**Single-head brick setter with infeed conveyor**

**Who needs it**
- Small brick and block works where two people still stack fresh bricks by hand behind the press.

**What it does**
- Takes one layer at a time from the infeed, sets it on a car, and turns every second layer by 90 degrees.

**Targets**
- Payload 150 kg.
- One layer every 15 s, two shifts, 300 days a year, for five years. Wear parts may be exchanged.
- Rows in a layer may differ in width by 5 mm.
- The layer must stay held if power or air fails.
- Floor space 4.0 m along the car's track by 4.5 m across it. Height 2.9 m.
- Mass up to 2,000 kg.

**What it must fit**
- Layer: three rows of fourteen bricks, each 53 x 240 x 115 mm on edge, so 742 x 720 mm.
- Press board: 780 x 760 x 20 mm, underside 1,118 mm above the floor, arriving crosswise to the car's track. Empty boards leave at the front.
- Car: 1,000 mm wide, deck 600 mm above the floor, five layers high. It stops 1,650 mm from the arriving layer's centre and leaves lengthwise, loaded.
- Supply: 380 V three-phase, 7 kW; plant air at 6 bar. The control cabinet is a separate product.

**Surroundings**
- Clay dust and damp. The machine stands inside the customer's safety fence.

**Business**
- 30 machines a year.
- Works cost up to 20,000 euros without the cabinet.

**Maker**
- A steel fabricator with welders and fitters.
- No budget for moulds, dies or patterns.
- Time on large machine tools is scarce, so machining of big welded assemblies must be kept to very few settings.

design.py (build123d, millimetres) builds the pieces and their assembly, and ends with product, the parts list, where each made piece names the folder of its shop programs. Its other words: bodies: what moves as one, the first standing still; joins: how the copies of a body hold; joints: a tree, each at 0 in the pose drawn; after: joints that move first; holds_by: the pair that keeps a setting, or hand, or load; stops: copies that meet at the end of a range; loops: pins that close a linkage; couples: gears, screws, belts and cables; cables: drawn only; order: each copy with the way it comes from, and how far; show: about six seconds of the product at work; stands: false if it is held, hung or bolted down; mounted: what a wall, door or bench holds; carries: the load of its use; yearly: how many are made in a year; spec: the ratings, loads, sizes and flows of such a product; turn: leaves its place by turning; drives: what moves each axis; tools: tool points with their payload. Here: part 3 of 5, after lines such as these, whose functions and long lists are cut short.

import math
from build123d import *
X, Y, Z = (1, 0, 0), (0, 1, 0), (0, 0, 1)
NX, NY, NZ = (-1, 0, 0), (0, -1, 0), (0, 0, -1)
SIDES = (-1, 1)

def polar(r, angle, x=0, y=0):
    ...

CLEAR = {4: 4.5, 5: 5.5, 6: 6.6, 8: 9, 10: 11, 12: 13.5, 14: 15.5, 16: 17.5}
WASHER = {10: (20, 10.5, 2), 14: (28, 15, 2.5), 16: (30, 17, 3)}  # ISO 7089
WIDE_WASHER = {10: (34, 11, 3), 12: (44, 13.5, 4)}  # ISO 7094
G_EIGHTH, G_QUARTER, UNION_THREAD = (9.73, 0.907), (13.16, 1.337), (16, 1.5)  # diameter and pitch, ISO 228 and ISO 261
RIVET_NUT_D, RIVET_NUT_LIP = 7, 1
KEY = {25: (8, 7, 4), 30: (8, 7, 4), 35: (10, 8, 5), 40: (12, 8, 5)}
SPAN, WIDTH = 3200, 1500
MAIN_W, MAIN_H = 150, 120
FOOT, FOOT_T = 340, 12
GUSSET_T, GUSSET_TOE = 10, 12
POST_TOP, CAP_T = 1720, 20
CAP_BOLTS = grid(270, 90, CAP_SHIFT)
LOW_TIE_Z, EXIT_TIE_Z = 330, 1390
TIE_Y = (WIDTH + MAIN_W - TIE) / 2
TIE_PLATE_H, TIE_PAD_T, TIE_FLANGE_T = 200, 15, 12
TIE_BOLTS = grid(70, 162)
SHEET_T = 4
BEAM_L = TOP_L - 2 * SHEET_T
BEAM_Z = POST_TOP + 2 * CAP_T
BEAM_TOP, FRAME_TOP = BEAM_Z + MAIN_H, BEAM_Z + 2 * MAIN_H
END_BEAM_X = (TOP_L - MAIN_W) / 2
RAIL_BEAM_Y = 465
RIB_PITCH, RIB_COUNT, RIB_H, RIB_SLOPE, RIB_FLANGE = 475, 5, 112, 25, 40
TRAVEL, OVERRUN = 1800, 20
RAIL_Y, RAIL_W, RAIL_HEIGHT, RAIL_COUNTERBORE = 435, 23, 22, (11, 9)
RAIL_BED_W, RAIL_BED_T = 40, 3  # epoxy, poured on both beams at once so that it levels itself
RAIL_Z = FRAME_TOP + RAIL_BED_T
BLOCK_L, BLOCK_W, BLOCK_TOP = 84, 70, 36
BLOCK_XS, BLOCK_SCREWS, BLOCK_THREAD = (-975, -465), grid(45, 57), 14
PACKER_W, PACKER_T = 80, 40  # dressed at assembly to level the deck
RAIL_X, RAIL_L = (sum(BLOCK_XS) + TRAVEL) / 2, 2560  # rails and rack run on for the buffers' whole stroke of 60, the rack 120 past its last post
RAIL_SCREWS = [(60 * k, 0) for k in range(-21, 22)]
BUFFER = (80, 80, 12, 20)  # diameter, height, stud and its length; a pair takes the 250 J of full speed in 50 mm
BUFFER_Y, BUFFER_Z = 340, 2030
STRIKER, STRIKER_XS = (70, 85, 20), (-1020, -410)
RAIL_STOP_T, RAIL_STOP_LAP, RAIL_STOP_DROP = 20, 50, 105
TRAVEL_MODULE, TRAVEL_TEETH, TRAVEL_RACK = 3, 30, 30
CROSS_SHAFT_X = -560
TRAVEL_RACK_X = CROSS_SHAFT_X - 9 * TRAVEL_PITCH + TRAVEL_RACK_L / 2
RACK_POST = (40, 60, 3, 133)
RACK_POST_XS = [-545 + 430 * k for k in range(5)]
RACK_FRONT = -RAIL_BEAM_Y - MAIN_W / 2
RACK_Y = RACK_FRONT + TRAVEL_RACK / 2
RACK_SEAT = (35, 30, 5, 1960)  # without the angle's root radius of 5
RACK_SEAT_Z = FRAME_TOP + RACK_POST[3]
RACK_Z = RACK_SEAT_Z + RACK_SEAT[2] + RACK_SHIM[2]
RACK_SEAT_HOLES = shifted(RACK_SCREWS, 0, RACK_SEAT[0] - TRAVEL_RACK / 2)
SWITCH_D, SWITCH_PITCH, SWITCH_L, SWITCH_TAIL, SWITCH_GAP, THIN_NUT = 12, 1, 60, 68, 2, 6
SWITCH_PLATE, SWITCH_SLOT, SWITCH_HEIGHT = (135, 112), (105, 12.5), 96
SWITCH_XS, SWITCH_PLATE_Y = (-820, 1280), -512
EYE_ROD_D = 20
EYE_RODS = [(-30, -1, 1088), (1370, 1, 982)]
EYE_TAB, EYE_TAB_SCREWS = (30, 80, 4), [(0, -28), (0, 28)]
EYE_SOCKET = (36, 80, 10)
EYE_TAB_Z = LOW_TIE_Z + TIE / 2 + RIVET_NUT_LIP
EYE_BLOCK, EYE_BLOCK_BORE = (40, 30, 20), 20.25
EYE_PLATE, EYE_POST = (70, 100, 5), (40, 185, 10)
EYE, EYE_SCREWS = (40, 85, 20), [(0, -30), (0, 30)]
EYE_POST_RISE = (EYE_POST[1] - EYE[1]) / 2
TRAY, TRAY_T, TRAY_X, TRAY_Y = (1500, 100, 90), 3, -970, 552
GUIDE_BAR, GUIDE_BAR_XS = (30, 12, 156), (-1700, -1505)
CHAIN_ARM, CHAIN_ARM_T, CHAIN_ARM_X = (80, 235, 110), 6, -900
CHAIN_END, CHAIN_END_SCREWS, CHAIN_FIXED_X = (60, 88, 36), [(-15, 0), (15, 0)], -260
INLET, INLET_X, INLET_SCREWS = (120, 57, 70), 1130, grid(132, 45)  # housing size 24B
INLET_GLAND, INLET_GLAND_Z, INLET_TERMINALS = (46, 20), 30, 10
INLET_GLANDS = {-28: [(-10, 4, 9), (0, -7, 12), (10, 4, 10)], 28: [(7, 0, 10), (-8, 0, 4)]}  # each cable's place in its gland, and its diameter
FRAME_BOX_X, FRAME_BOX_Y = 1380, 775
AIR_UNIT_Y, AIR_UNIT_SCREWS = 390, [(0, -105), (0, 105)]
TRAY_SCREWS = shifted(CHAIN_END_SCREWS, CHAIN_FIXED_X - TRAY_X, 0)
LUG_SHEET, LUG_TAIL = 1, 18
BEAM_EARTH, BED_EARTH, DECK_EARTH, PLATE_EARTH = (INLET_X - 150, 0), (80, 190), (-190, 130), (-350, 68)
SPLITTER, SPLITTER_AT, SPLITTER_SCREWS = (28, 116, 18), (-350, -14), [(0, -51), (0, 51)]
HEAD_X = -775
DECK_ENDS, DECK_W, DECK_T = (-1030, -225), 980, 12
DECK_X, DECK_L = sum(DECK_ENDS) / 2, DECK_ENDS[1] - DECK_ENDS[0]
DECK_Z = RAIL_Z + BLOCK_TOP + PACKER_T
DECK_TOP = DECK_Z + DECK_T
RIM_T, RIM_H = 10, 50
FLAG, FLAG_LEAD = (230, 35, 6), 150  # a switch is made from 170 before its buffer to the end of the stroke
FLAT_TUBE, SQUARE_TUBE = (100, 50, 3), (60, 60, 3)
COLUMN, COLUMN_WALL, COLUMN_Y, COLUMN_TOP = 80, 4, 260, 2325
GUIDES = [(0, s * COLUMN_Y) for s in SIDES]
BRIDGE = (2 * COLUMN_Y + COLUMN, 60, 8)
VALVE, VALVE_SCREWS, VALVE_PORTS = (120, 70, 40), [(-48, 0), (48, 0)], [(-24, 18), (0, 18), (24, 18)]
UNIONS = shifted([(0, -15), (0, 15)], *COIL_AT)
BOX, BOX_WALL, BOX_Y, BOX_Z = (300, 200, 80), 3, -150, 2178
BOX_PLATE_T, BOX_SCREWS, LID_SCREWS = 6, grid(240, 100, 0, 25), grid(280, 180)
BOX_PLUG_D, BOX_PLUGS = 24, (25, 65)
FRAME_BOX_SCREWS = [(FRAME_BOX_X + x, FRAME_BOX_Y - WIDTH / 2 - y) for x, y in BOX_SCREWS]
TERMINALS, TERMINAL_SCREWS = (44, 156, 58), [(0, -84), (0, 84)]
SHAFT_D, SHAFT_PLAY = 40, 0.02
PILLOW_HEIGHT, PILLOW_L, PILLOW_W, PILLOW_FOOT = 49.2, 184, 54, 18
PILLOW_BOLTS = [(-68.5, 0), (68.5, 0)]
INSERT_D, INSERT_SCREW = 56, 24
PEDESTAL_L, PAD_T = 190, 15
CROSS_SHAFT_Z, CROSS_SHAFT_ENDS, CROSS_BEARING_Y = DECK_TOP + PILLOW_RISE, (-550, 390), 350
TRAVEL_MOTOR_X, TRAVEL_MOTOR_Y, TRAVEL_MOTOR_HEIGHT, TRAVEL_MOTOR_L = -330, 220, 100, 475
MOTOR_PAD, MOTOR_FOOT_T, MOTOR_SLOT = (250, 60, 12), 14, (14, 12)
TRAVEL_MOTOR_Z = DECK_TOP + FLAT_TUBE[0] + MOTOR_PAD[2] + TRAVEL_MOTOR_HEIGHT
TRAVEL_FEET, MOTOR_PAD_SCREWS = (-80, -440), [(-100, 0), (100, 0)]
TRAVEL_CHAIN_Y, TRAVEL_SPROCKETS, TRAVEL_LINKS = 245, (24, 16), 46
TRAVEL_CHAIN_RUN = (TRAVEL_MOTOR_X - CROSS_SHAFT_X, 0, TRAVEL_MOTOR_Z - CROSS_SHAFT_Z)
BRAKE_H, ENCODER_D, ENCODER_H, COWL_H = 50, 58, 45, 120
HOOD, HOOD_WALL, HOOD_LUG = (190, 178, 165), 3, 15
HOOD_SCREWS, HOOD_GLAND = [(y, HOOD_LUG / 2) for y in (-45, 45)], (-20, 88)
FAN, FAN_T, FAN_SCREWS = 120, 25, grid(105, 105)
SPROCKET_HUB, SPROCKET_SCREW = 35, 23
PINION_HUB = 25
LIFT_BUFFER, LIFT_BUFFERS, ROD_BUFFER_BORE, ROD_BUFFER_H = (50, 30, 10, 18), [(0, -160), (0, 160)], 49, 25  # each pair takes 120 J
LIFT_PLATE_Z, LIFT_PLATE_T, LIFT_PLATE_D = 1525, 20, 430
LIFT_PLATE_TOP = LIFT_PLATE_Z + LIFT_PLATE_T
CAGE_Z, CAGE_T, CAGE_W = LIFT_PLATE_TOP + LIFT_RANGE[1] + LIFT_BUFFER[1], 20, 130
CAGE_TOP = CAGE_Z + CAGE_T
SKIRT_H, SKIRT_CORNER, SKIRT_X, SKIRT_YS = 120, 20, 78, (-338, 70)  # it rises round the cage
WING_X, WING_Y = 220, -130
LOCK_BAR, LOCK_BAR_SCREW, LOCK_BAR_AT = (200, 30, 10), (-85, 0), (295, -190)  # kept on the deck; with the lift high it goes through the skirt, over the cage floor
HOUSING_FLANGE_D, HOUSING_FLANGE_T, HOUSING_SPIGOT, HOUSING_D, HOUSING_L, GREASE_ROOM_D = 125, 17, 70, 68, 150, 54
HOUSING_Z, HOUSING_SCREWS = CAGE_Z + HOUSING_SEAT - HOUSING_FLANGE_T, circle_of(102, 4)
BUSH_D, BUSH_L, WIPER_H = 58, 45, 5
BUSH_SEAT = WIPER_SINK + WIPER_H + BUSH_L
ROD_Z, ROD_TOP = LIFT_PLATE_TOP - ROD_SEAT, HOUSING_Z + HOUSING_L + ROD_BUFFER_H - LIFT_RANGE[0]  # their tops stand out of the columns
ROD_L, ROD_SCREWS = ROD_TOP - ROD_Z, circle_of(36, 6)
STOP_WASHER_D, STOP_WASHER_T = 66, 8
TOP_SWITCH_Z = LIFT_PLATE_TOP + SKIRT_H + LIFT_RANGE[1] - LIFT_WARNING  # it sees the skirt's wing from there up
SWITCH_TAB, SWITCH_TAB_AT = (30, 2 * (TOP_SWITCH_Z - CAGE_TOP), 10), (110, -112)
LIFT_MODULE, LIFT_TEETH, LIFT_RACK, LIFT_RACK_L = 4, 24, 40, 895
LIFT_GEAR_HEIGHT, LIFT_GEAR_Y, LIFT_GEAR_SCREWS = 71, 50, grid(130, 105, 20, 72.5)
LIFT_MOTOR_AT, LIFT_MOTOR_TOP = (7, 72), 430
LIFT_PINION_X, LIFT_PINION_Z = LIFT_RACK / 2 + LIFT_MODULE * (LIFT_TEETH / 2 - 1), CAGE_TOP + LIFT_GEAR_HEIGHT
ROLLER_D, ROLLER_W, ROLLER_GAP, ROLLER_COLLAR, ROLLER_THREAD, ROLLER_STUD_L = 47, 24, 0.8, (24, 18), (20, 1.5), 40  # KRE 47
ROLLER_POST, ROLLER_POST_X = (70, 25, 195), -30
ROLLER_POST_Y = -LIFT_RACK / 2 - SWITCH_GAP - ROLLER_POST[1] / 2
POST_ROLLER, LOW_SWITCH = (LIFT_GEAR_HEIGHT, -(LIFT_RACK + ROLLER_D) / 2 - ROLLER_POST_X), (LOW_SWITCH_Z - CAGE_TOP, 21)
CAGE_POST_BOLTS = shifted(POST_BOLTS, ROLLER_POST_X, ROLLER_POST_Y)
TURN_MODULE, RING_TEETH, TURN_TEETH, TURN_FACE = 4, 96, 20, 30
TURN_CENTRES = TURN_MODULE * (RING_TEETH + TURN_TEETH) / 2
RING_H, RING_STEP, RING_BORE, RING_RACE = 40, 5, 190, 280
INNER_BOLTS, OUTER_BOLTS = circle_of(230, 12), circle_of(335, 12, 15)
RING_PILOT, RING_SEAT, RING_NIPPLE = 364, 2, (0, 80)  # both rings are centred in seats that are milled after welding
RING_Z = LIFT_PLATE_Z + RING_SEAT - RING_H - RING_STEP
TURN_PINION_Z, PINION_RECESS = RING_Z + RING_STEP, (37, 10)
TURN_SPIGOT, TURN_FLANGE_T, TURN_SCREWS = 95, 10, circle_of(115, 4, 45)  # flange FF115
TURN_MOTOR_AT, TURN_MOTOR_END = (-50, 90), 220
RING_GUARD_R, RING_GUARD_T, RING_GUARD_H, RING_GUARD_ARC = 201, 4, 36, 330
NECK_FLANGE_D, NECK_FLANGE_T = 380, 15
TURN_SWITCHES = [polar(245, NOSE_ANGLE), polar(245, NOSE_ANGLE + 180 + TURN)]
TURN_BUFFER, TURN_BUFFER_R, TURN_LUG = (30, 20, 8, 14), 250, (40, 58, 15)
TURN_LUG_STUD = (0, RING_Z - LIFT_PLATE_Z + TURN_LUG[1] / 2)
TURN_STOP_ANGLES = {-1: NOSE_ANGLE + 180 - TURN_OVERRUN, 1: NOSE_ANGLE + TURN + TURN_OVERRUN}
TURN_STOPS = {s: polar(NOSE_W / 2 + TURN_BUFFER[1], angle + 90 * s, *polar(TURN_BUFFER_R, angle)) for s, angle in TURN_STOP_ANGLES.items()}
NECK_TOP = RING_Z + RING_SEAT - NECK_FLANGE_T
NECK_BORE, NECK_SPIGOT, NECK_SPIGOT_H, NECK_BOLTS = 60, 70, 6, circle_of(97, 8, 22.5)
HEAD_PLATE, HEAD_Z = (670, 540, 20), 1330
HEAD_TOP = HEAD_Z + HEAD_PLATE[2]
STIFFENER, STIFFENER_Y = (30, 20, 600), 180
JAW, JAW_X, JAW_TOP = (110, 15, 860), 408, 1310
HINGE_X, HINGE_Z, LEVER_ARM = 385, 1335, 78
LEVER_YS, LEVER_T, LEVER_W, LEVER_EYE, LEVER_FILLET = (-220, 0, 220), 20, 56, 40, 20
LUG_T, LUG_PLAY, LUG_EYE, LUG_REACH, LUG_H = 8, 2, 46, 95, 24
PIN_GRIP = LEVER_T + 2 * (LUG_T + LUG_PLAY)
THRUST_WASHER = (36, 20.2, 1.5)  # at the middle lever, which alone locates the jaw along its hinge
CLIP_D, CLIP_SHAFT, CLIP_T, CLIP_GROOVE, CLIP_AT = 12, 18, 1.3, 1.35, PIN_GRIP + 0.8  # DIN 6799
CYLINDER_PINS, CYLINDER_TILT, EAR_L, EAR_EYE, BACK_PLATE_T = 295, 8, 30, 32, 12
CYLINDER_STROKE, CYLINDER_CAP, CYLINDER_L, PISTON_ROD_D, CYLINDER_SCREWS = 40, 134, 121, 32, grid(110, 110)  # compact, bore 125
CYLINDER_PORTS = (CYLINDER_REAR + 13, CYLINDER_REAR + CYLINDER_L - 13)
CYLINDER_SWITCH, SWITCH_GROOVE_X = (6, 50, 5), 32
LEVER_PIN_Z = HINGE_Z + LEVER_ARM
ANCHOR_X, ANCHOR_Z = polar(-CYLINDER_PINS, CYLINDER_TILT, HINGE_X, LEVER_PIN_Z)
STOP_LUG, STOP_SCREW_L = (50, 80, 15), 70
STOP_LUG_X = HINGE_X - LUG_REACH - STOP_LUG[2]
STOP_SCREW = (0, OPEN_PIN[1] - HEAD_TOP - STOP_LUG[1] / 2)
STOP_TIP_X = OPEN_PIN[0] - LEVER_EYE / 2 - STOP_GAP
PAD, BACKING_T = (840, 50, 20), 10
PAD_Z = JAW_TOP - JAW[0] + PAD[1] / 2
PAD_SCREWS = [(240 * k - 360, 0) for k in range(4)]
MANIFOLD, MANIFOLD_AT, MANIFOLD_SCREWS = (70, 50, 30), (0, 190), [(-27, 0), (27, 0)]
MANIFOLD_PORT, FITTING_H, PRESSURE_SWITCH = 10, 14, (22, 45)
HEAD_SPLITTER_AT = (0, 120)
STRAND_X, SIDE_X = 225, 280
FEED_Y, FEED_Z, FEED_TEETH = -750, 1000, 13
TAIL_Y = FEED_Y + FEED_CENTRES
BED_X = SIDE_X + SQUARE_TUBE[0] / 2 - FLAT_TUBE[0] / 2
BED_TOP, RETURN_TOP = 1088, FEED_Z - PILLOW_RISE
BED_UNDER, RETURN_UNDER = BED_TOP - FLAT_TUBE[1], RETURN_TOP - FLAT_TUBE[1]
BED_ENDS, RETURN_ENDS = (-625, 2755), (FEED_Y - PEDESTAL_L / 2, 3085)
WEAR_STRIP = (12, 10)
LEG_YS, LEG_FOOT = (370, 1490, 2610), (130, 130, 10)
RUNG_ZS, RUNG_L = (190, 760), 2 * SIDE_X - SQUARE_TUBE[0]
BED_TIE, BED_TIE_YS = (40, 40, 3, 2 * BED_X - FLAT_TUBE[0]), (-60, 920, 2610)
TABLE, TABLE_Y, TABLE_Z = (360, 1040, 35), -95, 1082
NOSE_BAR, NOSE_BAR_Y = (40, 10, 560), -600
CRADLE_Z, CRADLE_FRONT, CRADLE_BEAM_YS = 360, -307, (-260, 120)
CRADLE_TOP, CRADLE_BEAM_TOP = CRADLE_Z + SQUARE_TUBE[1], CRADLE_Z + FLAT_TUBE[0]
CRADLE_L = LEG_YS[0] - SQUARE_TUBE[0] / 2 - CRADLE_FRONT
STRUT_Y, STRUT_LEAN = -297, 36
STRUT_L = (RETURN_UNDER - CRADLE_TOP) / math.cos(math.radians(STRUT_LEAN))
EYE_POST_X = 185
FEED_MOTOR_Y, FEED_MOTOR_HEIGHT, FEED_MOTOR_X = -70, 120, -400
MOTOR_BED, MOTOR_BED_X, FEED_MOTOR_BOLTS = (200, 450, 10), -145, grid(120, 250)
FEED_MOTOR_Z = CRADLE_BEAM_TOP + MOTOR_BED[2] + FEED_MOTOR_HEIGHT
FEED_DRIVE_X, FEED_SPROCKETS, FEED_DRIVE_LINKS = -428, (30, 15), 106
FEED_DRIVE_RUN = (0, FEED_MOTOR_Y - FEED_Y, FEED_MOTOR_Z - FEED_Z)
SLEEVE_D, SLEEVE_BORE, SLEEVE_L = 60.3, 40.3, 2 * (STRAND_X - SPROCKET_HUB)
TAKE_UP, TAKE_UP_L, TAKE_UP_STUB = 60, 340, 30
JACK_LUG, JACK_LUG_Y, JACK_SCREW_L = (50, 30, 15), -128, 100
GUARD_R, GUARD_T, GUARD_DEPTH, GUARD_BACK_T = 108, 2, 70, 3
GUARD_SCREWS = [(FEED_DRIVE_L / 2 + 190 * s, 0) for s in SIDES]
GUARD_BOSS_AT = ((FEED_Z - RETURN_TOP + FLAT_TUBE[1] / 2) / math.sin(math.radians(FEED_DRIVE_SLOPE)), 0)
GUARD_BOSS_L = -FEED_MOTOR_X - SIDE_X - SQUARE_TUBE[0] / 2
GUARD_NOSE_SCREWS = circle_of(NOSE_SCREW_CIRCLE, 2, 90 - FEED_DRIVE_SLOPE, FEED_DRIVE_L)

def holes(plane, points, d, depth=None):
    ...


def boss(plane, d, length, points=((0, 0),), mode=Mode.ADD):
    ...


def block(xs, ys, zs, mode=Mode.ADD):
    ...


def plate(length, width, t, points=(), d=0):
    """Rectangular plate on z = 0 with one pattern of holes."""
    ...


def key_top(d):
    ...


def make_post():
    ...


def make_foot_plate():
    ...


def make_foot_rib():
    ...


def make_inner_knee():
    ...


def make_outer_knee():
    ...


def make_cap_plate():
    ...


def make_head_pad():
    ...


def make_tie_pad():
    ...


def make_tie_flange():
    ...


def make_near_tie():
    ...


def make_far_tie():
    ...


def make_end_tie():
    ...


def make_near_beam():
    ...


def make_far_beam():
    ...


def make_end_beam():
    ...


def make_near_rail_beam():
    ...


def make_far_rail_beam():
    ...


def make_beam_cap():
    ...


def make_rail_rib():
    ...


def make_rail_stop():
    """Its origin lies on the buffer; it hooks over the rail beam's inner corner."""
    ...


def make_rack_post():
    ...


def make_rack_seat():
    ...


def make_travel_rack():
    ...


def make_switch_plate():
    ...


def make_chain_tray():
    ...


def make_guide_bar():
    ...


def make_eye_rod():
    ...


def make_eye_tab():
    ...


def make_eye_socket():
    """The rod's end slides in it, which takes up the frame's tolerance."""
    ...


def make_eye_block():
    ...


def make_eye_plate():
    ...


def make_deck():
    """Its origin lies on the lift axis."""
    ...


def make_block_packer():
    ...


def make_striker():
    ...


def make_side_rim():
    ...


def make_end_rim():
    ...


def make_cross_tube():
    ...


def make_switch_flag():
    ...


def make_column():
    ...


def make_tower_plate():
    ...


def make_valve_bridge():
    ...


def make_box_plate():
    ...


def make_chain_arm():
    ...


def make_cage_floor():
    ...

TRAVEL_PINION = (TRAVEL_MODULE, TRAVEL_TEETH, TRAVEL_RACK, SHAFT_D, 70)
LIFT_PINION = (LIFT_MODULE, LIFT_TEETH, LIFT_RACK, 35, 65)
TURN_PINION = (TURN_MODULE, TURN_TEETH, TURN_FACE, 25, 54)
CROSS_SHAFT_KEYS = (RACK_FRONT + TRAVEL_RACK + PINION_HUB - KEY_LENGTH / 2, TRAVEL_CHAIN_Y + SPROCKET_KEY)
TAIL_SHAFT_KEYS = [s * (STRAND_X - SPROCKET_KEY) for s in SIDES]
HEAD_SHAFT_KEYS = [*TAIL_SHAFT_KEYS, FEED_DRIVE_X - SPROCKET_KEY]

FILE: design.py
def make_inlet_connector():
    with BuildPart() as piece:
        add(plate(INLET[0] + 24, INLET[1], 5, INLET_SCREWS, CLEAR[5]))
        with BuildSketch():
            RectangleRounded(*INLET[:2], 6)
        extrude(amount=INLET[2])
        block((-56, 56), (-24, -INLET_TERMINALS), (5, INLET[2] - 18), Mode.SUBTRACT)
        for x, cables in INLET_GLANDS.items():
            boss(Plane.XZ.offset(INLET[1] / 2), *INLET_GLAND, [(x, INLET_GLAND_Z)])
            for aside, drop, d in cables:
                holes(Plane.XZ.offset(INLET[1] / 2), [(x + aside, INLET_GLAND_Z + drop)], d, INLET_GLAND[1])
        block((-52, 52), (-17, 17), (INLET[2] - 14, INLET[2]), Mode.SUBTRACT)  # size 24B insert
        boss(Plane.XY.offset(INLET[2] - 14), 2.5, 10, [(8 * k - 44, 7 * s) for k in range(12) for s in SIDES])
    return piece.part


def make_air_unit():
    """Shut-off valve, filter-regulator and lubricator, hanging from z = 0."""
    with BuildPart() as piece:
        block((-25, 25), (-120, 120), (-5, 0))
        block((22, 25), (-60, 60), (-100, 0))
        block((-28, 28), (-85, 85), (-125, -75))
        boss(Plane.XY.offset(-75), 40, 55, [(0, 45)])
        boss(Plane.XY.offset(-75), 22, 25, [(0, -45)])
        boss(Plane.XY.offset(-240), 52, 115, [(0, -45), (0, 45)])
        fillet(piece.edges().group_by(Axis.Z)[0], 18)
        boss(Plane.XY.offset(-255), 10, 16, [(0, 45)])
        boss(Plane.YZ.offset(-52), 44, 24, [(45, -100)])
        boss(Plane.YZ.offset(28), 24, 22, [(70, -100)])  # the shut-off's knob
        holes(Plane.XY, AIR_UNIT_SCREWS, CLEAR[5], 5)
        holes(Plane.ZX.offset(85), [(-100, 0)], 19, 14)  # G1/2 inlet
    return piece.part


def make_jaw_valve():
    with BuildPart() as piece:
        add(plate(*VALVE, VALVE_SCREWS, CLEAR[5]))
        for s in SIDES:
            block((s * 35 - 16, s * 35 + 16), (VALVE[1] / 2, VALVE[1] / 2 + 70), (4, 36))
        boss(Plane.XY.offset(VALVE[2]), 18, 14, VALVE_PORTS)
    return piece.part


def make_air_manifold():
    length, w, h = MANIFOLD
    with BuildPart() as piece:
        add(plate(*MANIFOLD))
        boss(Plane.XY.offset(h), 17, FITTING_H, [(0, s * MANIFOLD_PORT) for s in SIDES])
        boss(Plane.YZ.offset(-length / 2 - FITTING_H), 13, length + 2 * FITTING_H, [(s * MANIFOLD_PORT, h / 2) for s in SIDES])
        holes(Plane.XY, MANIFOLD_SCREWS, CLEAR[5])
        holes(Plane.ZX.offset(w / 2), [(h / 2, 0)], G_EIGHTH[0], 10)
    return piece.part


# Where the copies stand


def at(x, y, z, up=Z, along=X):
    """A place with the piece's z along up and its x along along."""
    return Plane((x, y, z), x_dir=along, z_dir=up).location


def facing(x, y, z, normal):
    """An upright place: the piece's z along normal, its y up."""
    return at(x, y, z, normal, Vector(Z).cross(Vector(normal)))


def edgewise(x, y, z, along, rise=Z):
    """A place with the piece's x along along and its y along rise."""
    return at(x, y, z, Vector(along).cross(Vector(rise)), along)


def on(places, points, z=0):
    """Screws that stand on the face z of the pieces at places."""
    return [place * Pos(x, y, z) for place in places for x, y in points]


def under(places, points, z=0):
    """Screws that go in from the underside."""
    return [place * Pos(x, y, z) * Rot(180, 0, 0) for place in places for x, y in points]


def radial(place, tip, z):
    """An M8 x 10 set screw along a hub's x."""
    return place * at(tip + 10, 0, z, X, Y)


def way(place, local=Z):
    """A direction of the piece at place, in the product's frame."""
    return [round(v, 6) for v in (place * Pos(*local)).position - place.position]


def spot(place, x=0, y=0, z=0):
    return [round(v, 3) for v in (place * Pos(x, y, z)).position]


CORNERS = [(i, j) for i in SIDES for j in SIDES]
POSTS = [(i * SPAN / 2, j * WIDTH / 2) for i, j in CORNERS]
END_TIE_ZS = {-1: LOW_TIE_Z, 1: EXIT_TIE_Z}
P = {}

P["Post"] = [at(x, y, (POST_TOP + FOOT_T) / 2, X, Z) for x, y in POSTS]
P["Foot plate"] = [at(x, y, 0) for x, y in POSTS]
P["Foot rib"] = [edgewise(x + out[0] * MAIN_H / 2, y + out[1] * MAIN_W / 2, FOOT_T, out) for x, y in POSTS for out in (X, Y, NX, NY)]
P["Inner knee"] = [edgewise(i * (SPAN - MAIN_H) / 2, j * WIDTH / 2, POST_TOP, (-i, 0, 0), NZ) for i, j in CORNERS]
P["Outer knee"] = [edgewise(i * (SPAN + MAIN_H) / 2, j * WIDTH / 2, POST_TOP, (i, 0, 0), NZ) for i, j in CORNERS]
P["Cap plate"] = [at(i * SPAN / 2, j * WIDTH / 2, POST_TOP, Z, (i, 0, 0)) for i, j in CORNERS]
P["Head pad"] = on(P["Cap plate"], [(0, 0)], CAP_T)
P["Cap washer"] = under(P["Cap plate"], CAP_BOLTS)
P["Cap bolt"] = on(P["Cap washer"], [(0, 0)], WASHER[16][2])
P["Tie pad"] = [facing(i * (SPAN - MAIN_H) / 2, j * TIE_Y, LOW_TIE_Z, (-i, 0, 0)) for i, j in CORNERS]
P["Tie pad"] += [facing(i * SPAN / 2, j * (WIDTH - MAIN_W) / 2, END_TIE_ZS[i], (0, -j, 0)) for i, j in CORNERS]
P["Tie flange"] = on(P["Tie pad"], [(0, 0)], TIE_PAD_T)
P["Tie bolt"] = on(P["Tie flange"], TIE_BOLTS, TIE_FLANGE_T)
P["Near tie"], P["Far tie"] = ([at(0, j * TIE_Y, LOW_TIE_Z)] for j in SIDES)
P["End tie"] = [at(i * SPAN / 2, 0, END_TIE_ZS[i], Z, Y) for i in SIDES]

P["Near beam"], P["Far beam"] = ([at(0, j * WIDTH / 2, BEAM_Z + MAIN_H / 2)] for j in SIDES)
P["End beam"] = [at(i * END_BEAM_X, 0, BEAM_Z + MAIN_H / 2, Z, Y) for i in SIDES]
P["Near rail beam"], P["Far rail beam"] = ([at(0, j * RAIL_BEAM_Y, BEAM_TOP + MAIN_H / 2)] for j in SIDES)
P["Beam cap"] = [P[beam][0] * facing(i * BEAM_L / 2, 0, 0, (i, 0, 0)) for beam in ("Near beam", "Far beam", "Near rail beam", "Far rail beam") for i in SIDES]
P["Rail rib"] = [at(RIB_PITCH * (k - RIB_COUNT // 2) + j * RIB_FLANGE / 2, -j * RACK_FRONT, BEAM_TOP + RIB_H, (-j, 0, 0), (0, -j, 0))
                 * Rot(0, 0, RIB_SLOPE) for j in SIDES for k in range(RIB_COUNT)]
P["Rail bed"] = [at(RAIL_X, j * RAIL_Y, FRAME_TOP) for j in SIDES]
P["Guide rail"] = on(P["Rail bed"], [(0, 0)], RAIL_BED_T)
P["Rail screw"] = on(P["Guide rail"], RAIL_SCREWS, RAIL_HEIGHT - RAIL_COUNTERBORE[1])
BUFFER_XS = {-1: STRIKER_XS[0] - OVERRUN - BUFFER[1], 1: STRIKER_XS[1] + TRAVEL + OVERRUN + BUFFER[1]}
P["Buffer"] = [facing(x, j * BUFFER_Y, BUFFER_Z, (-i, 0, 0)) for j in SIDES for i, x in BUFFER_XS.items()]
P["Rail stop"] = [edgewise(x + i * RAIL_STOP_T / 2, j * BUFFER_Y, BUFFER_Z, (0, j, 0)) for j in SIDES for i, x in BUFFER_XS.items()]
P["Rack post"] = [at(x, RACK_FRONT + RACK_POST[0] / 2, FRAME_TOP + RACK_POST[3] / 2, X, Z) for x in RACK_POST_XS]
P["Rack seat"] = [at(TRAVEL_RACK_X, RACK_FRONT + RACK_SEAT[0], RACK_SEAT_Z, Z, NX)]
P["Travel rack"] = [at(TRAVEL_RACK_X, RACK_Y, RACK_Z + TRAVEL_RACK / 2)]
P["Rack shim"] = on(P["Rack seat"], RACK_SEAT_HOLES, RACK_SEAT[2])
P["Rack screw"] = under(P["Rack seat"], RACK_SEAT_HOLES)
P["Switch plate"] = [facing(x, SWITCH_PLATE_Y, FRAME_TOP, NY) for x in SWITCH_XS]
P["Chain tray"] = [at(TRAY_X, TRAY_Y, FRAME_TOP)]
P["Guide bar"] = [at(x, TRAY_Y - (TRAY[1] + GUIDE_BAR[0]) / 2, FRAME_TOP + GUIDE_BAR[2] / 2, X, Z) for x in GUIDE_BAR_XS]
P["Inlet connector"] = [at(INLET_X, WIDTH / 2, BEAM_Z, NZ)]
P["Frame box"] = [at(FRAME_BOX_X, FRAME_BOX_Y, BEAM_TOP)]
P["Air unit"] = [at(END_BEAM_X, AIR_UNIT_Y, BEAM_Z)]
P["Eye tab"] = [at(x, j * TIE_Y, EYE_TAB_Z) for x, j, _ in EYE_RODS]
P["Rivet nut"] = on(P["Eye tab"], EYE_TAB_SCREWS, -RIVET_NUT_LIP)
P["Eye tab screw"] = on(P["Eye tab"], EYE_TAB_SCREWS, EYE_TAB[2])
P["Eye rod"] = on(P["Eye tab"], [(0, 0)], EYE_TAB[2])
P["Eye socket"] = [at(x, j * TIE_Y, BEAM_Z, NZ) for x, j, _ in EYE_RODS]
P["Eye socket screw"] = on(P["Eye socket"], EYE_TAB_SCREWS, EYE_SOCKET[2])
P["Eye block"] = [at(x, j * TIE_Y, z - EYE_BLOCK[2] / 2, Z, (-j, 0, 0)) for x, j, z in EYE_RODS]
P["Eye plate"] = [facing(x, j * (TIE_Y - EYE_BLOCK[1] / 2), z, (0, -j, 0)) for x, j, z in EYE_RODS]

P["Guide block"] = [at(x, j * RAIL_Y, RAIL_Z, Z, (i, 0, 0)) for j in SIDES for i, x in zip(SIDES, BLOCK_XS)]
P["Block packer"] = on(P["Guide block"], [(0, 0)], BLOCK_TOP + PACKER_T / 2)
P["Block screw"] = on(P["Block packer"], BLOCK_SCREWS, PACKER_T / 2 + DECK_T)
P["Striker"] = [facing(x, j * BUFFER_Y, DECK_Z - STRIKER[1] / 2, (-i, 0, 0)) for j in SIDES for i, x in zip(SIDES, STRIKER_XS)]
P["Deck"] = [at(HEAD_X, 0, DECK_Z)]
P["Lock bar"] = [at(HEAD_X + LOCK_BAR_AT[0], LOCK_BAR_AT[1], DECK_TOP, Z, Y)]
P["Lock bar screw"] = on(P["Lock bar"], [LOCK_BAR_SCREW], LOCK_BAR[2])
P["Side rim"] = [at(DECK_X, j * (DECK_W - RIM_T) / 2, DECK_TOP + RIM_H / 2) for j in SIDES]
P["End rim"] = [at(DECK_X + i * (DECK_L - RIM_T) / 2, 0, DECK_TOP + RIM_H / 2, Z, Y) for i in SIDES]
P["Cross tube"] = [at(HEAD_X - (COLUMN + FLAT_TUBE[0]) / 2, 0, DECK_TOP + FLAT_TUBE[1] / 2, NZ, Y), at(TRAVEL_MOTOR_X, 0, DECK_TOP + FLAT_TUBE[0] / 2, X, Y)]
P["Switch flag"] = [facing(x + i * (FLAG_LEAD - FLAG[0] / 2), -DECK_W / 2, FRAME_TOP + SWITCH_HEIGHT + 5, NY)
                    for i, x in zip(SIDES, (SWITCH_XS[0], SWITCH_XS[1] - TRAVEL))]
P["Column"] = [at(HEAD_X, y, (COLUMN_TOP + CAGE_TOP) / 2, X, Z) for _, y in GUIDES]
P["Tower plate"] = [edgewise(HEAD_X, j * (COLUMN_Y + (COLUMN + GUSSET_T) / 2), DECK_TOP, X) for j in SIDES]
P["Valve bridge"] = [facing(HEAD_X - COLUMN / 2, 0, COLUMN_TOP - BRIDGE[1] / 2, NX)]
P["Jaw valve"] = on(P["Valve bridge"], [(0, 0)], BRIDGE[2])
P["Box plate"] = [facing(DECK_ENDS[0], BOX_Y, BOX_Z, NX)]
P["Junction box"] = on(P["Box plate"], [(0, 0)], BOX_PLATE_T)
P["Box lid"] = on(P["Junction box"] + P["Frame box"], [(0, 0)], BOX[2] - BOX_WALL)
P["Box plug"] = [P["Junction box"][0] * at(BOX[0] / 2, y, (BOX[2] - BOX_WALL) / 2, X, Y) for y in BOX_PLUGS]
P["Terminal strip"] = on(P["Junction box"] + P["Frame box"], [(0, 0)], 10)
P["Box screw"] = [screw for strip, lid in zip(P["Terminal strip"], P["Box lid"]) for screw in on([strip], TERMINAL_SCREWS, 3) + on([lid], LID_SCREWS, BOX_WALL)]
P["Bracket screw"] = on(P["Inlet connector"], INLET_SCREWS, 5) + under(P["Air unit"], AIR_UNIT_SCREWS, -5) + on(P["Junction box"], BOX_SCREWS, BOX_WALL)
P["Bracket screw"] += on(P["Far beam"], FRAME_BOX_SCREWS, MAIN_H / 2 + BOX_WALL)
P["Chain arm"] = [facing(CHAIN_ARM_X, DECK_W / 2, DECK_TOP + CHAIN_ARM[1], Y)]
P["Chain end"] = [at(CHAIN_FIXED_X, TRAY_Y, FRAME_TOP + TRAY_T), at(CHAIN_ARM_X, TRAY_Y, DECK_TOP + CHAIN_ARM[1])]
P["Chain end screw"] = on(P["Chain end"], CHAIN_END_SCREWS, 5)
P["Tray nut"] = under(P["Chain tray"], TRAY_SCREWS)
P["Cage floor"] = [at(HEAD_X, 0, CAGE_Z)]
P["Lift buffer"] = under(P["Cage floor"], LIFT_BUFFERS)
P["Switch tab"] = [facing(HEAD_X + SWITCH_TAB_AT[0], SWITCH_TAB_AT[1], TOP_SWITCH_Z, Y)]
P["Roller post"] = [at(HEAD_X + ROLLER_POST_X, ROLLER_POST_Y, CAGE_TOP, Y, Z)]
P["Post bolt"] = under(P["Cage floor"], CAGE_POST_BOLTS)
P["Roller stud"] = on(P["Roller post"], [POST_ROLLER], ROLLER_POST[1] / 2)
P["Rack roller"] = on(P["Roller stud"], [(0, 0)], ROLLER_GAP)
P["Roller nut"] = under(P["Roller stud"], [(0, 0)], -ROLLER_POST[1])
P["Guide housing"] = [at(HEAD_X, y, HOUSING_Z) for _, y in GUIDES]
P["Housing screw"] = under(P["Guide housing"], HOUSING_SCREWS)
P["Guide bush"] = under(P["Guide housing"], [(0, 0)], BUSH_SEAT) + on(P["Guide housing"], [(0, 0)], HOUSING_L - BUSH_SEAT)
P["Rod wiper"] = on(P["Guide bush"], [(0, 0)], BUSH_L)
P["Lift gearmotor"] = [at(HEAD_X + LIFT_PINION_X, LIFT_GEAR_Y, LIFT_PINION_Z)]
P["Lift output"] = [P["Lift gearmotor"][0] * at(0, 0, 0, NY)]
P["Lift brake"] = P["Lift cowl"] = on(P["Lift gearmotor"], [LIFT_MOTOR_AT], LIFT_MOTOR_TOP)
P["Lift encoder"] = on(P["Lift brake"], [(0, 0)], BRAKE_H)
P["Lift gear screw"] = under(P["Lift gearmotor"], LIFT_GEAR_SCREWS, -LIFT_GEAR_HEIGHT - CAGE_T)
P["Lift pinion"] = [at(HEAD_X + LIFT_PINION_X, -LIFT_RACK / 2, LIFT_PINION_Z, Y)]
P["Trolley pedestal"] = [at(CROSS_SHAFT_X, j * CROSS_BEARING_Y, DECK_TOP + SQUARE_TUBE[1] / 2) for j in SIDES]
P["Trolley bearing pad"] = on(P["Trolley pedestal"], [(0, 0)], SQUARE_TUBE[1] / 2)
P["Motor pad"] = [at(TRAVEL_MOTOR_X, TRAVEL_MOTOR_Y + y, DECK_TOP + FLAT_TUBE[0]) for y in TRAVEL_FEET]
P["Travel gearmotor"] = [facing(TRAVEL_MOTOR_X, TRAVEL_MOTOR_Y, TRAVEL_MOTOR_Z, Y)]
P["Travel output"] = [at(TRAVEL_MOTOR_X, TRAVEL_MOTOR_Y, TRAVEL_MOTOR_Z, Y, TRAVEL_CHAIN_RUN)]
P["Travel brake"] = under(P["Travel gearmotor"], [(0, 0)], -TRAVEL_MOTOR_L - HOOD_LUG)
P["Motor hood"] = under(P["Travel gearmotor"], [(0, 0)], -TRAVEL_MOTOR_L)
P["Hood screw"] = [P["Motor hood"][0] * facing(i * HOOD[0] / 2, y, z, (i, 0, 0)) for i in SIDES for y, z in HOOD_SCREWS]
P["Fan"] = on(P["Motor hood"], [(0, 0)], HOOD[2] - HOOD_WALL - FAN_T)
P["Fan screw"] = on(P["Motor hood"], FAN_SCREWS, HOOD[2])
P["Travel encoder"] = on(P["Travel brake"], [(0, 0)], BRAKE_H)
P["Cross shaft"] = [at(CROSS_SHAFT_X, 0, CROSS_SHAFT_Z, Z, Y)]
P["Travel pinion"] = [at(CROSS_SHAFT_X, RACK_FRONT, CROSS_SHAFT_Z, Y, Z)]
P["Travel sprocket"] = [at(CROSS_SHAFT_X, TRAVEL_CHAIN_Y, CROSS_SHAFT_Z, Y, Z)]
P["Travel motor sprocket"] = on(P["Travel output"], [(0, 0)], TRAVEL_CHAIN_Y - TRAVEL_MOTOR_Y)
P["Travel chain"] = [at(CROSS_SHAFT_X, TRAVEL_CHAIN_Y, CROSS_SHAFT_Z, Y, TRAVEL_CHAIN_RUN)]

P["Lift plate"] = [at(HEAD_X, 0, LIFT_PLATE_Z)]

P["Ring guard"] = [at(HEAD_X, 0, LIFT_PLATE_Z - RING_GUARD_H) * Rot(0, 0, -RING_GUARD_ARC / 2)]
P["Skirt"] = [at(HEAD_X - SKIRT_X, SKIRT_YS[0], LIFT_PLATE_TOP, X, Z)]
P["Skirt wing"] = [at(HEAD_X + SKIRT_X - SHEET_T, WING_Y, LIFT_PLATE_TOP, NY, Z)]
P["Turn buffer"] = [facing(HEAD_X + x, y, RING_Z, (*polar(1, TURN_STOP_ANGLES[s] - 90 * s), 0)) for s, (x, y) in TURN_STOPS.items()]
P["Turn lug"] = on(P["Turn buffer"], [(0, -TURN_LUG_STUD[1])], -TURN_LUG[2])
P["Guide rod"] = [at(HEAD_X, y, ROD_Z) for _, y in GUIDES]
P["Rod screw"] = under(P["Guide rod"], ROD_SCREWS, LIFT_PLATE_Z - ROD_Z)
P["Rod buffer"] = on(P["Guide rod"], [(0, 0)], ROD_L - ROD_BUFFER_H)
P["Stop washer"] = on(P["Guide rod"], [(0, 0)], ROD_L)
P["Stop washer screw"] = on(P["Stop washer"], ROD_SCREWS, STOP_WASHER_T)
P["Hose union"] = on(P["Deck"], UNIONS, DECK_T) + on(P["Lift plate"], UNIONS, LIFT_PLATE_T)
P["Lift rack"] = [at(HEAD_X, 0, ROD_Z, X, Z)]
P["Lift rack screw"] = under(P["Lift plate"], [(0, 0)])
P["Grease nipple"] = [place * facing(HOUSING_D / 2, 0, HOUSING_L / 2, X) for place in P["Guide housing"]] + on(P["Lift plate"], [RING_NIPPLE], LIFT_PLATE_T)
P["Slewing inner ring"] = [at(HEAD_X, 0, RING_Z + RING_STEP)]
P["Slewing gear ring"] = [at(HEAD_X, 0, RING_Z)]
P["Inner ring bolt"] = on(P["Lift plate"], INNER_BOLTS, LIFT_PLATE_T)
P["Turn gearmotor"] = [at(HEAD_X - TURN_CENTRES, 0, LIFT_PLATE_TOP)]
P["Turn pinion"] = [at(HEAD_X - TURN_CENTRES, 0, TURN_PINION_Z) * Rot(0, 0, 180 / TURN_TEETH)]
P["Turn output"] = under(P["Turn pinion"], [(0, 0)], LIFT_PLATE_TOP - TURN_PINION_Z)
P["Turn brake"] = P["Turn cowl"] = [P["Turn gearmotor"][0] * at(TURN_MOTOR_AT[0], TURN_MOTOR_END, TURN_MOTOR_AT[1], Y)]
P["Turn encoder"] = on(P["Turn brake"], [(0, 0)], BRAKE_H)
P["Turn gear screw"] = on(P["Turn gearmotor"], TURN_SCREWS, TURN_FLANGE_T)
P["Lift end washer"] = under(P["Lift pinion"], [(0, 0)])
P["Lift end bolt"] = on(P["Lift end washer"], [(0, 0)], WIDE_WASHER[12][2])
P["Turn end washer"] = under(P["Turn pinion"], [(0, 0)], PINION_RECESS[1])
P["Turn end bolt"] = on(P["Turn end washer"], [(0, 0)], WIDE_WASHER[10][2])

P["Neck flange"] = [at(HEAD_X, 0, NECK_TOP)]
P["Gear ring bolt"] = under(P["Neck flange"], OUTER_BOLTS)
P["Neck"] = [at(HEAD_X, 0, HEAD_TOP)]
P["Head plate"] = [at(HEAD_X, 0, HEAD_Z)]
P["Neck bolt"] = under(P["Head plate"], NECK_BOLTS)
P["Stiffener"] = [at(HEAD_X, j * STIFFENER_Y, HEAD_Z - STIFFENER[1] / 2) for j in SIDES]
P["Jaw lever"] = [edgewise(HEAD_X + i * HINGE_X, y, HINGE_Z, (i, 0, 0)) for i in SIDES for y in LEVER_YS]
P["Hinge lug"] = [lever * Pos(0, 0, s * (PIN_GRIP - LUG_T) / 2) for lever in P["Jaw lever"] for s in SIDES]
P["Cylinder anchor"] = [edgewise(HEAD_X + i * ANCHOR_X, 0, ANCHOR_Z, (i, 0, 0)) for i in SIDES]
MIDDLE_LEVERS = P["Jaw lever"][1::3]
P["Lever bush"] = on(P["Jaw lever"] + on(MIDDLE_LEVERS, [(0, LEVER_ARM)]) + P["Cylinder anchor"], [(0, 0)], -LEVER_T / 2)
P["Thrust washer"] = [lever * Pos(0, 0, s * (LEVER_T + LUG_PLAY) / 2 - THRUST_WASHER[2] / 2) for lever in MIDDLE_LEVERS for s in SIDES]
P["Cylinder ear"] = [anchor * Pos(0, 0, s * (PIN_GRIP - LUG_T) / 2) * Rot(0, 0, CYLINDER_TILT) for anchor in P["Cylinder anchor"] for s in SIDES]
P["Cylinder barrel"] = P["Cylinder rod"] = [anchor * Rot(0, 0, CYLINDER_TILT) * at(0, 0, 0, X, (0, -i, 0)) for i, anchor in zip(SIDES, P["Cylinder anchor"])]
P["Cylinder plate"] = on(P["Cylinder barrel"], [(0, 0)], EAR_L)
P["Check valve"] = [place * at(0, CYLINDER_CAP / 2, CYLINDER_PORTS[0], Y, Z) for place in P["Cylinder barrel"]]
P["Cylinder switch"] = [place * facing(-i * SWITCH_GROOVE_X, CYLINDER_CAP / 2 - CYLINDER_SWITCH[2], sum(CYLINDER_PORTS) / 2, Y)
                        for i, place in zip(SIDES, P["Cylinder barrel"])]
P["Cylinder screw"] = under(P["Cylinder plate"], CYLINDER_SCREWS)
PIN_SPOTS = [(i * HINGE_X, y, HINGE_Z) for i in SIDES for y in LEVER_YS]
PIN_SPOTS += [(i * x, 0, z) for x, z in ((ANCHOR_X, ANCHOR_Z), (HINGE_X, LEVER_PIN_Z)) for i in SIDES]
P["Pin"] = [at(HEAD_X + x, y, z, NY if y > 0 else Y, NZ) * Pos(0, 0, -PIN_GRIP / 2) for x, y, z in PIN_SPOTS]
P["Pin clip"] = on(P["Pin"], [(0, 0)], CLIP_AT)
P["Stop lug"] = [facing(HEAD_X + i * STOP_LUG_X, y, HEAD_TOP + STOP_LUG[1] / 2, (i, 0, 0)) for i in SIDES for y in LEVER_YS[::2]]
P["Jaw"] = [facing(HEAD_X + i * (JAW_X - JAW[1] / 2), 0, JAW_TOP - JAW[0] / 2, (i, 0, 0)) for i in SIDES]
P["Pad backing"] = [facing(HEAD_X + i * (JAW_X - JAW[1]), 0, PAD_Z, (-i, 0, 0)) for i in SIDES]
P["Jaw pad"] = on(P["Pad backing"], [(0, 0)], BACKING_T)
P["Pad screw"] = under(P["Pad backing"], PAD_SCREWS, -JAW[1])
P["Air manifold"] = on(P["Head plate"], [MANIFOLD_AT], HEAD_PLATE[2])
P["Pressure switch"] = [P["Air manifold"][0] * facing(0, MANIFOLD[1] / 2, MANIFOLD[2] / 2, Y)]
P["Valve screw"] = on(P["Jaw valve"], VALVE_SCREWS, VALVE[2])
P["Manifold screw"] = on(P["Air manifold"], MANIFOLD_SCREWS, MANIFOLD[2])

SIDE_XS = [HEAD_X + i * SIDE_X for i in SIDES]
P["Bed rail"] = [at(HEAD_X + i * BED_X, sum(BED_ENDS) / 2, BED_TOP - FLAT_TUBE[1] / 2, Z, Y) for i in SIDES]
P["Return rail"] = [at(HEAD_X + i * BED_X, sum(RETURN_ENDS) / 2, RETURN_TOP - FLAT_TUBE[1] / 2, Z, Y) for i in SIDES]
P["Wear strip"] = [at(HEAD_X + i * STRAND_X, sum(BED_ENDS) / 2, z + WEAR_STRIP[1] / 2, Z, Y) for z in (RETURN_TOP, BED_TOP) for i in SIDES]
P["Leg foot"] = [at(x, y, 0) for x in SIDE_XS for y in LEG_YS]
P["Leg"] = [at(x, y, (RETURN_UNDER + LEG_FOOT[2]) / 2, NY, Z) for x in SIDE_XS for y in LEG_YS]
P["Leg post"] = [at(x, y, (RETURN_TOP + BED_UNDER) / 2, NY, Z) for x in SIDE_XS for y in LEG_YS]
P["Rung"] = [at(HEAD_X, y, z) for z in RUNG_ZS for y in LEG_YS]
P["Stringer"] = [at(x, sum(LEG_YS[1:]) / 2, RUNG_ZS[0], Z, Y) for x in SIDE_XS]
P["Bed tie"] = [at(HEAD_X, y, TABLE_Z - BED_TIE[1] / 2) for y in BED_TIE_YS]
P["Table"] = [at(HEAD_X, TABLE_Y, TABLE_Z + SHEET_T, NZ)]
P["Nose bar"] = [at(HEAD_X, NOSE_BAR_Y, BED_UNDER - NOSE_BAR[1] / 2)]
P["Nose plate"] = [edgewise(x + i * SQUARE_TUBE[0] / 2, RETURN_ENDS[0] - SHEET_T / 2, RETURN_UNDER, (-i, 0, 0)) for i, x in zip(SIDES, SIDE_XS)]
P["Cradle bar"] = [at(x, CRADLE_FRONT + CRADLE_L / 2, CRADLE_Z + SQUARE_TUBE[1] / 2, Z, Y) for x in SIDE_XS]
P["Cradle cap"] = [facing(x, CRADLE_FRONT, CRADLE_Z + SQUARE_TUBE[1] / 2, (0, *polar(-1, STRUT_LEAN))) for x in SIDE_XS]
P["Cradle beam"] = [at(HEAD_X, y, CRADLE_Z + FLAT_TUBE[0] / 2, NY) for y in CRADLE_BEAM_YS]
P["Strut"] = [at(x, STRUT_Y, CRADLE_TOP, X, Z) * Rot(0, 0, STRUT_LEAN) * Pos(STRUT_L / 2, 0, 0) for x in SIDE_XS]
P["Motor bed"] = [at(HEAD_X + MOTOR_BED_X, FEED_MOTOR_Y, CRADLE_BEAM_TOP)]
P["Eye post"] = [facing(HEAD_X + EYE_POST_X, CRADLE_BEAM_YS[0], CRADLE_BEAM_TOP + EYE_POST[1] / 2, NY)]
P["Photo eye"] = on(P["Eye plate"], [(0, 0)], EYE_PLATE[2])
P["Layer eye"] = on(P["Eye post"], [(0, EYE_POST_RISE)], EYE_POST[2])
P["Eye screw"] = on(P["Photo eye"] + P["Layer eye"], EYE_SCREWS, EYE[2])
P["Pedestal"] = [at(x, FEED_Y, RETURN_TOP + SQUARE_TUBE[1] / 2, Z, Y) for x in SIDE_XS]
P["Bearing pad"] = on(P["Pedestal"], [(0, 0)], SQUARE_TUBE[1] / 2)
P["Take-up plate"] = [at(x, TAIL_Y + TAKE_UP / 2, RETURN_TOP + SQUARE_TUBE[1], Z, Y) for x in SIDE_XS]
P["Take-up stub"] = on(P["Take-up plate"], [(s * (TAKE_UP_L - TAKE_UP_STUB) / 2, 0) for s in SIDES], -SQUARE_TUBE[1] / 2)
JACK_Z = FEED_Z - PILLOW_HEIGHT + JACK_LUG[1] / 2
P["Jack lug"] = [facing(x, TAIL_Y + JACK_LUG_Y, JACK_Z, Y) for x in SIDE_XS]
P["Stop screw"] = under(P["Stop lug"], [STOP_SCREW], STOP_TIP_X - STOP_LUG_X - STOP_SCREW_L)
P["Jack screw"] = [facing(x, TAIL_Y - PILLOW_L / 2 - JACK_SCREW_L, JACK_Z, NY) for x in SIDE_XS]
P["Lock nut"] = under(P["Stop lug"], [STOP_SCREW]) + under(P["Jack lug"], [(0, 0)])
P["Head shaft"] = [at(HEAD_X, FEED_Y, FEED_Z, NY)]
P["Tail shaft"] = [at(HEAD_X, TAIL_Y, FEED_Z, Y)]
P["Shaft sleeve"] = [facing(HEAD_X - SLEEVE_L / 2, FEED_Y, FEED_Z, X)]
P["Strand sprocket"] = [at(HEAD_X + i * STRAND_X, y, FEED_Z, (-i, 0, 0), key) for y, key in ((FEED_Y, NY), (TAIL_Y, Y)) for i in SIDES]
P["Feed chain"] = [at(HEAD_X + i * STRAND_X, FEED_Y, FEED_Z, X, Y) for i in SIDES]
P["Feed gearmotor"] = [facing(HEAD_X + FEED_MOTOR_X, FEED_MOTOR_Y, FEED_MOTOR_Z, NX)]
P["Feed output"] = [at(HEAD_X + FEED_MOTOR_X, FEED_MOTOR_Y, FEED_MOTOR_Z, NX, FEED_DRIVE_RUN)]
P["Feed motor sprocket"] = on(P["Feed output"], [(0, 0)], FEED_MOTOR_X - FEED_DRIVE_X)
P["Feed sprocket"] = [at(HEAD_X + FEED_DRIVE_X, FEED_Y, FEED_Z, NX, NY)]
P["Feed drive chain"] = [at(HEAD_X + FEED_DRIVE_X, FEED_Y, FEED_Z, NX, FEED_DRIVE_RUN)]
P["Guard back"] = [at(HEAD_X + FEED_MOTOR_X, FEED_Y, FEED_Z, NX, FEED_DRIVE_RUN)]
P["Guard boss"] = on(P["Guard back"], [GUARD_BOSS_AT], -GUARD_BOSS_L)
P["Guard spacer"] = on(P["Guard back"], GUARD_SCREWS, GUARD_BACK_T)
P["Guard rim"] = on(P["Guard back"], [(0, 0)], GUARD_BACK_T)
P["Guard face"] = on(P["Guard rim"], [(0, 0)], GUARD_DEPTH)
P["Guard screw"] = on(P["Guard back"], [GUARD_BOSS_AT, *GUARD_NOSE_SCREWS], GUARD_BACK_T) + on(P["Guard face"], GUARD_SCREWS, GUARD_T)

P["Trolley pillow block"] = [facing(CROSS_SHAFT_X, j * CROSS_BEARING_Y, CROSS_SHAFT_Z, (0, j, 0)) for j in SIDES]
P["Pillow block"] = [facing(x, y, FEED_Z, (i, 0, 0)) for y in (FEED_Y, TAIL_Y) for i, x in zip(SIDES, SIDE_XS)]
PILLOWS = P["Trolley pillow block"] + P["Pillow block"]
P["Bearing insert"] = [place * Rot(0, 0, 90) for place in PILLOWS]
P["Bearing washer"] = [place * at(x, PILLOW_FOOT - PILLOW_HEIGHT, 0, Y, Z) for place in PILLOWS for x, _ in PILLOW_BOLTS]
P["Bearing bolt"] = on(P["Bearing washer"][:8], [(0, 0)], WASHER[14][2])
P["Take-up bolt"] = on(P["Bearing washer"][8:], [(0, 0)], WASHER[14][2])
P["Take-up nut"] = under(P["Bearing washer"][8:], [(0, 0)], -PILLOW_FOOT - PAD_T)
P["Motor screw"] = on(P["Motor pad"], MOTOR_PAD_SCREWS, MOTOR_PAD[2] + MOTOR_FOOT_T) + on(P["Motor bed"], FEED_MOTOR_BOLTS, MOTOR_BED[2] + MOTOR_FOOT_T)
P["Motor washer"] = under(P["Motor pad"], MOTOR_PAD_SCREWS) + under(P["Motor bed"], FEED_MOTOR_BOLTS)
P["Motor nut"] = on(P["Motor washer"], [(0, 0)], WASHER[10][2])
P["Key"] = [P[shaft][0] * Pos(x, 0, SHAFT_D / 2 - KEY[SHAFT_D][2])
            for shaft, keys in (("Cross shaft", CROSS_SHAFT_KEYS), ("Head shaft", HEAD_SHAFT_KEYS), ("Tail shaft", TAIL_SHAFT_KEYS)) for x in keys]
P["Bearing set screw"] = [radial(place, SHAFT_D / 2, INSERT_SCREW) for place in P["Bearing insert"]]
P["Pinion set screw"] = [radial(P[name][0], key_top(bore), face + PINION_HUB / 2)
                         for name, (_, _, face, bore, _) in (("Travel pinion", TRAVEL_PINION), ("Lift pinion", LIFT_PINION), ("Turn pinion", TURN_PINION))]
SPROCKET_BORES = {"Travel sprocket": SHAFT_D, "Travel motor sprocket": 30, "Feed sprocket": SHAFT_D, "Feed motor sprocket": 30, "Strand sprocket": SHAFT_D}
P["Sprocket set screw"] = [radial(place, key_top(bore), SPROCKET_SCREW) for name, bore in SPROCKET_BORES.items() for place in P[name]]
P["Eye set screw"] = [radial(place, EYE_ROD_D / 2, EYE_BLOCK[2] / 2) for place in P["Eye block"]]
P["Sensor splitter"] = on(P["Lift plate"], [SPLITTER_AT], LIFT_PLATE_T) + [P["Head plate"][0] * at(*HEAD_SPLITTER_AT, HEAD_PLATE[2], Z, NY)]
P["Splitter screw"] = on(P["Sensor splitter"], SPLITTER_SCREWS, SPLITTER[2])
P["Earth lug"] = (under(P["Far beam"], [BEAM_EARTH], -MAIN_H / 2) + on(P["Motor bed"], [BED_EARTH], MOTOR_BED[2])
                  + [place * Rot(0, 0, 180) for place in on(P["Deck"], [DECK_EARTH], DECK_T) + on(P["Lift plate"], [PLATE_EARTH], LIFT_PLATE_T)])
P["Earth screw"] = on(P["Earth lug"], [(0, 0)], LUG_SHEET)

# Switches: travel home and end, lift low and high, turn 0 and 90
P["Proximity switch"] = [facing(x, -DECK_W / 2 - FLAG[2] - SWITCH_GAP, FRAME_TOP + SWITCH_HEIGHT, NY) for x in SWITCH_XS]
P["Proximity switch"] += under(P["Roller post"], [LOW_SWITCH], ROLLER_POST[1] / 2)
P["Proximity switch"] += on(P["Switch tab"], [(0, 0)], WING_Y + SWITCH_GAP - SWITCH_TAB_AT[1])
P["Proximity switch"] += on(P["Neck flange"], TURN_SWITCHES, NECK_FLANGE_T + SWITCH_GAP)
P["Switch nut"] = [facing(x, SWITCH_PLATE_Y + y, FRAME_TOP + SWITCH_HEIGHT, out) for y, out in ((-SHEET_T, NY), (0, Y)) for x in SWITCH_XS]
P["Switch nut"] += under(P["Roller post"], [LOW_SWITCH], -ROLLER_POST[1] / 2) + on(P["Switch tab"], [(0, 0)], SWITCH_TAB[2])
P["Switch nut"] += under(P["Lift plate"], TURN_SWITCHES)


def placed(name, piece):
    return [place * piece for place in P[name]]


if __name__ == "__main__":
    assembly = Compound(children=[
        *placed("Post", make_post()),  # Post
        *placed("Foot plate", make_foot_plate()),  # Foot plate
        *placed("Foot rib", make_foot_rib()),  # Foot rib
        *placed("Inner knee", make_inner_knee()),  # Inner knee
        *placed("Outer knee", make_outer_knee()),  # Outer knee
        *placed("Cap plate", make_cap_plate()),  # Cap plate
        *placed("Head pad", make_head_pad()),  # Head pad
        *placed("Tie pad", make_tie_pad()),  # Tie pad
        *placed("Tie flange", make_tie_flange()),  # Tie flange
        *placed("Near tie", make_near_tie()),  # Near tie
        *placed("Far tie", make_far_tie()),  # Far tie
        *placed("End tie", make_end_tie()),  # End tie
        *placed("Near beam", make_near_beam()),  # Near beam
        *placed("Far beam", make_far_beam()),  # Far beam
        *placed("End beam", make_end_beam()),  # End beam
        *placed("Near rail beam", make_near_rail_beam()),  # Near rail beam
        *placed("Far rail beam", make_far_rail_beam()),  # Far rail beam
        *placed("Beam cap", make_beam_cap()),  # Beam cap
        *placed("Rail rib", make_rail_rib()),  # Rail rib
        *placed("Rail stop", make_rail_stop()),  # Rail stop
        *placed("Rack post", make_rack_post()),  # Rack post
        *placed("Rack seat", make_rack_seat()),  # Rack seat
        *placed("Travel rack", make_travel_rack()),  # Travel rack
        *placed("Switch plate", make_switch_plate()),  # Switch plate
        *placed("Chain tray", make_chain_tray()),  # Chain tray
        *placed("Guide bar", make_guide_bar()),  # Guide bar
        *placed("Eye rod", make_eye_rod()),  # Eye rod
        *placed("Eye tab", make_eye_tab()),  # Eye tab
        *placed("Eye socket", make_eye_socket()),  # Eye socket
        *placed("Eye block", make_eye_block()),  # Eye block
        *placed("Eye plate", make_eye_plate()),  # Eye plate
        *placed("Block packer", make_block_packer()),  # Block packer
        *placed("Deck", make_deck()),  # Deck
        *placed("Striker", make_striker()),  # Striker
        *placed("Side rim", make_side_rim()),  # Side rim
        *placed("End rim", make_end_rim()),  # End rim
        *placed("Cross tube", make_cross_tube()),  # Cross tube
        *placed("Switch flag", make_switch_flag()),  # Switch flag
        *placed("Column", make_column()),  # Column
        *placed("Tower plate", make_tower_plate()),  # Tower plate
        *placed("Valve bridge", make_valve_bridge()),  # Valve bridge
        *placed("Box plate", make_box_plate()),  # Box plate
        *placed("Chain arm", make_chain_arm()),  # Chain arm
        *placed("Cage floor", make_cage_floor()),  # Cage floor
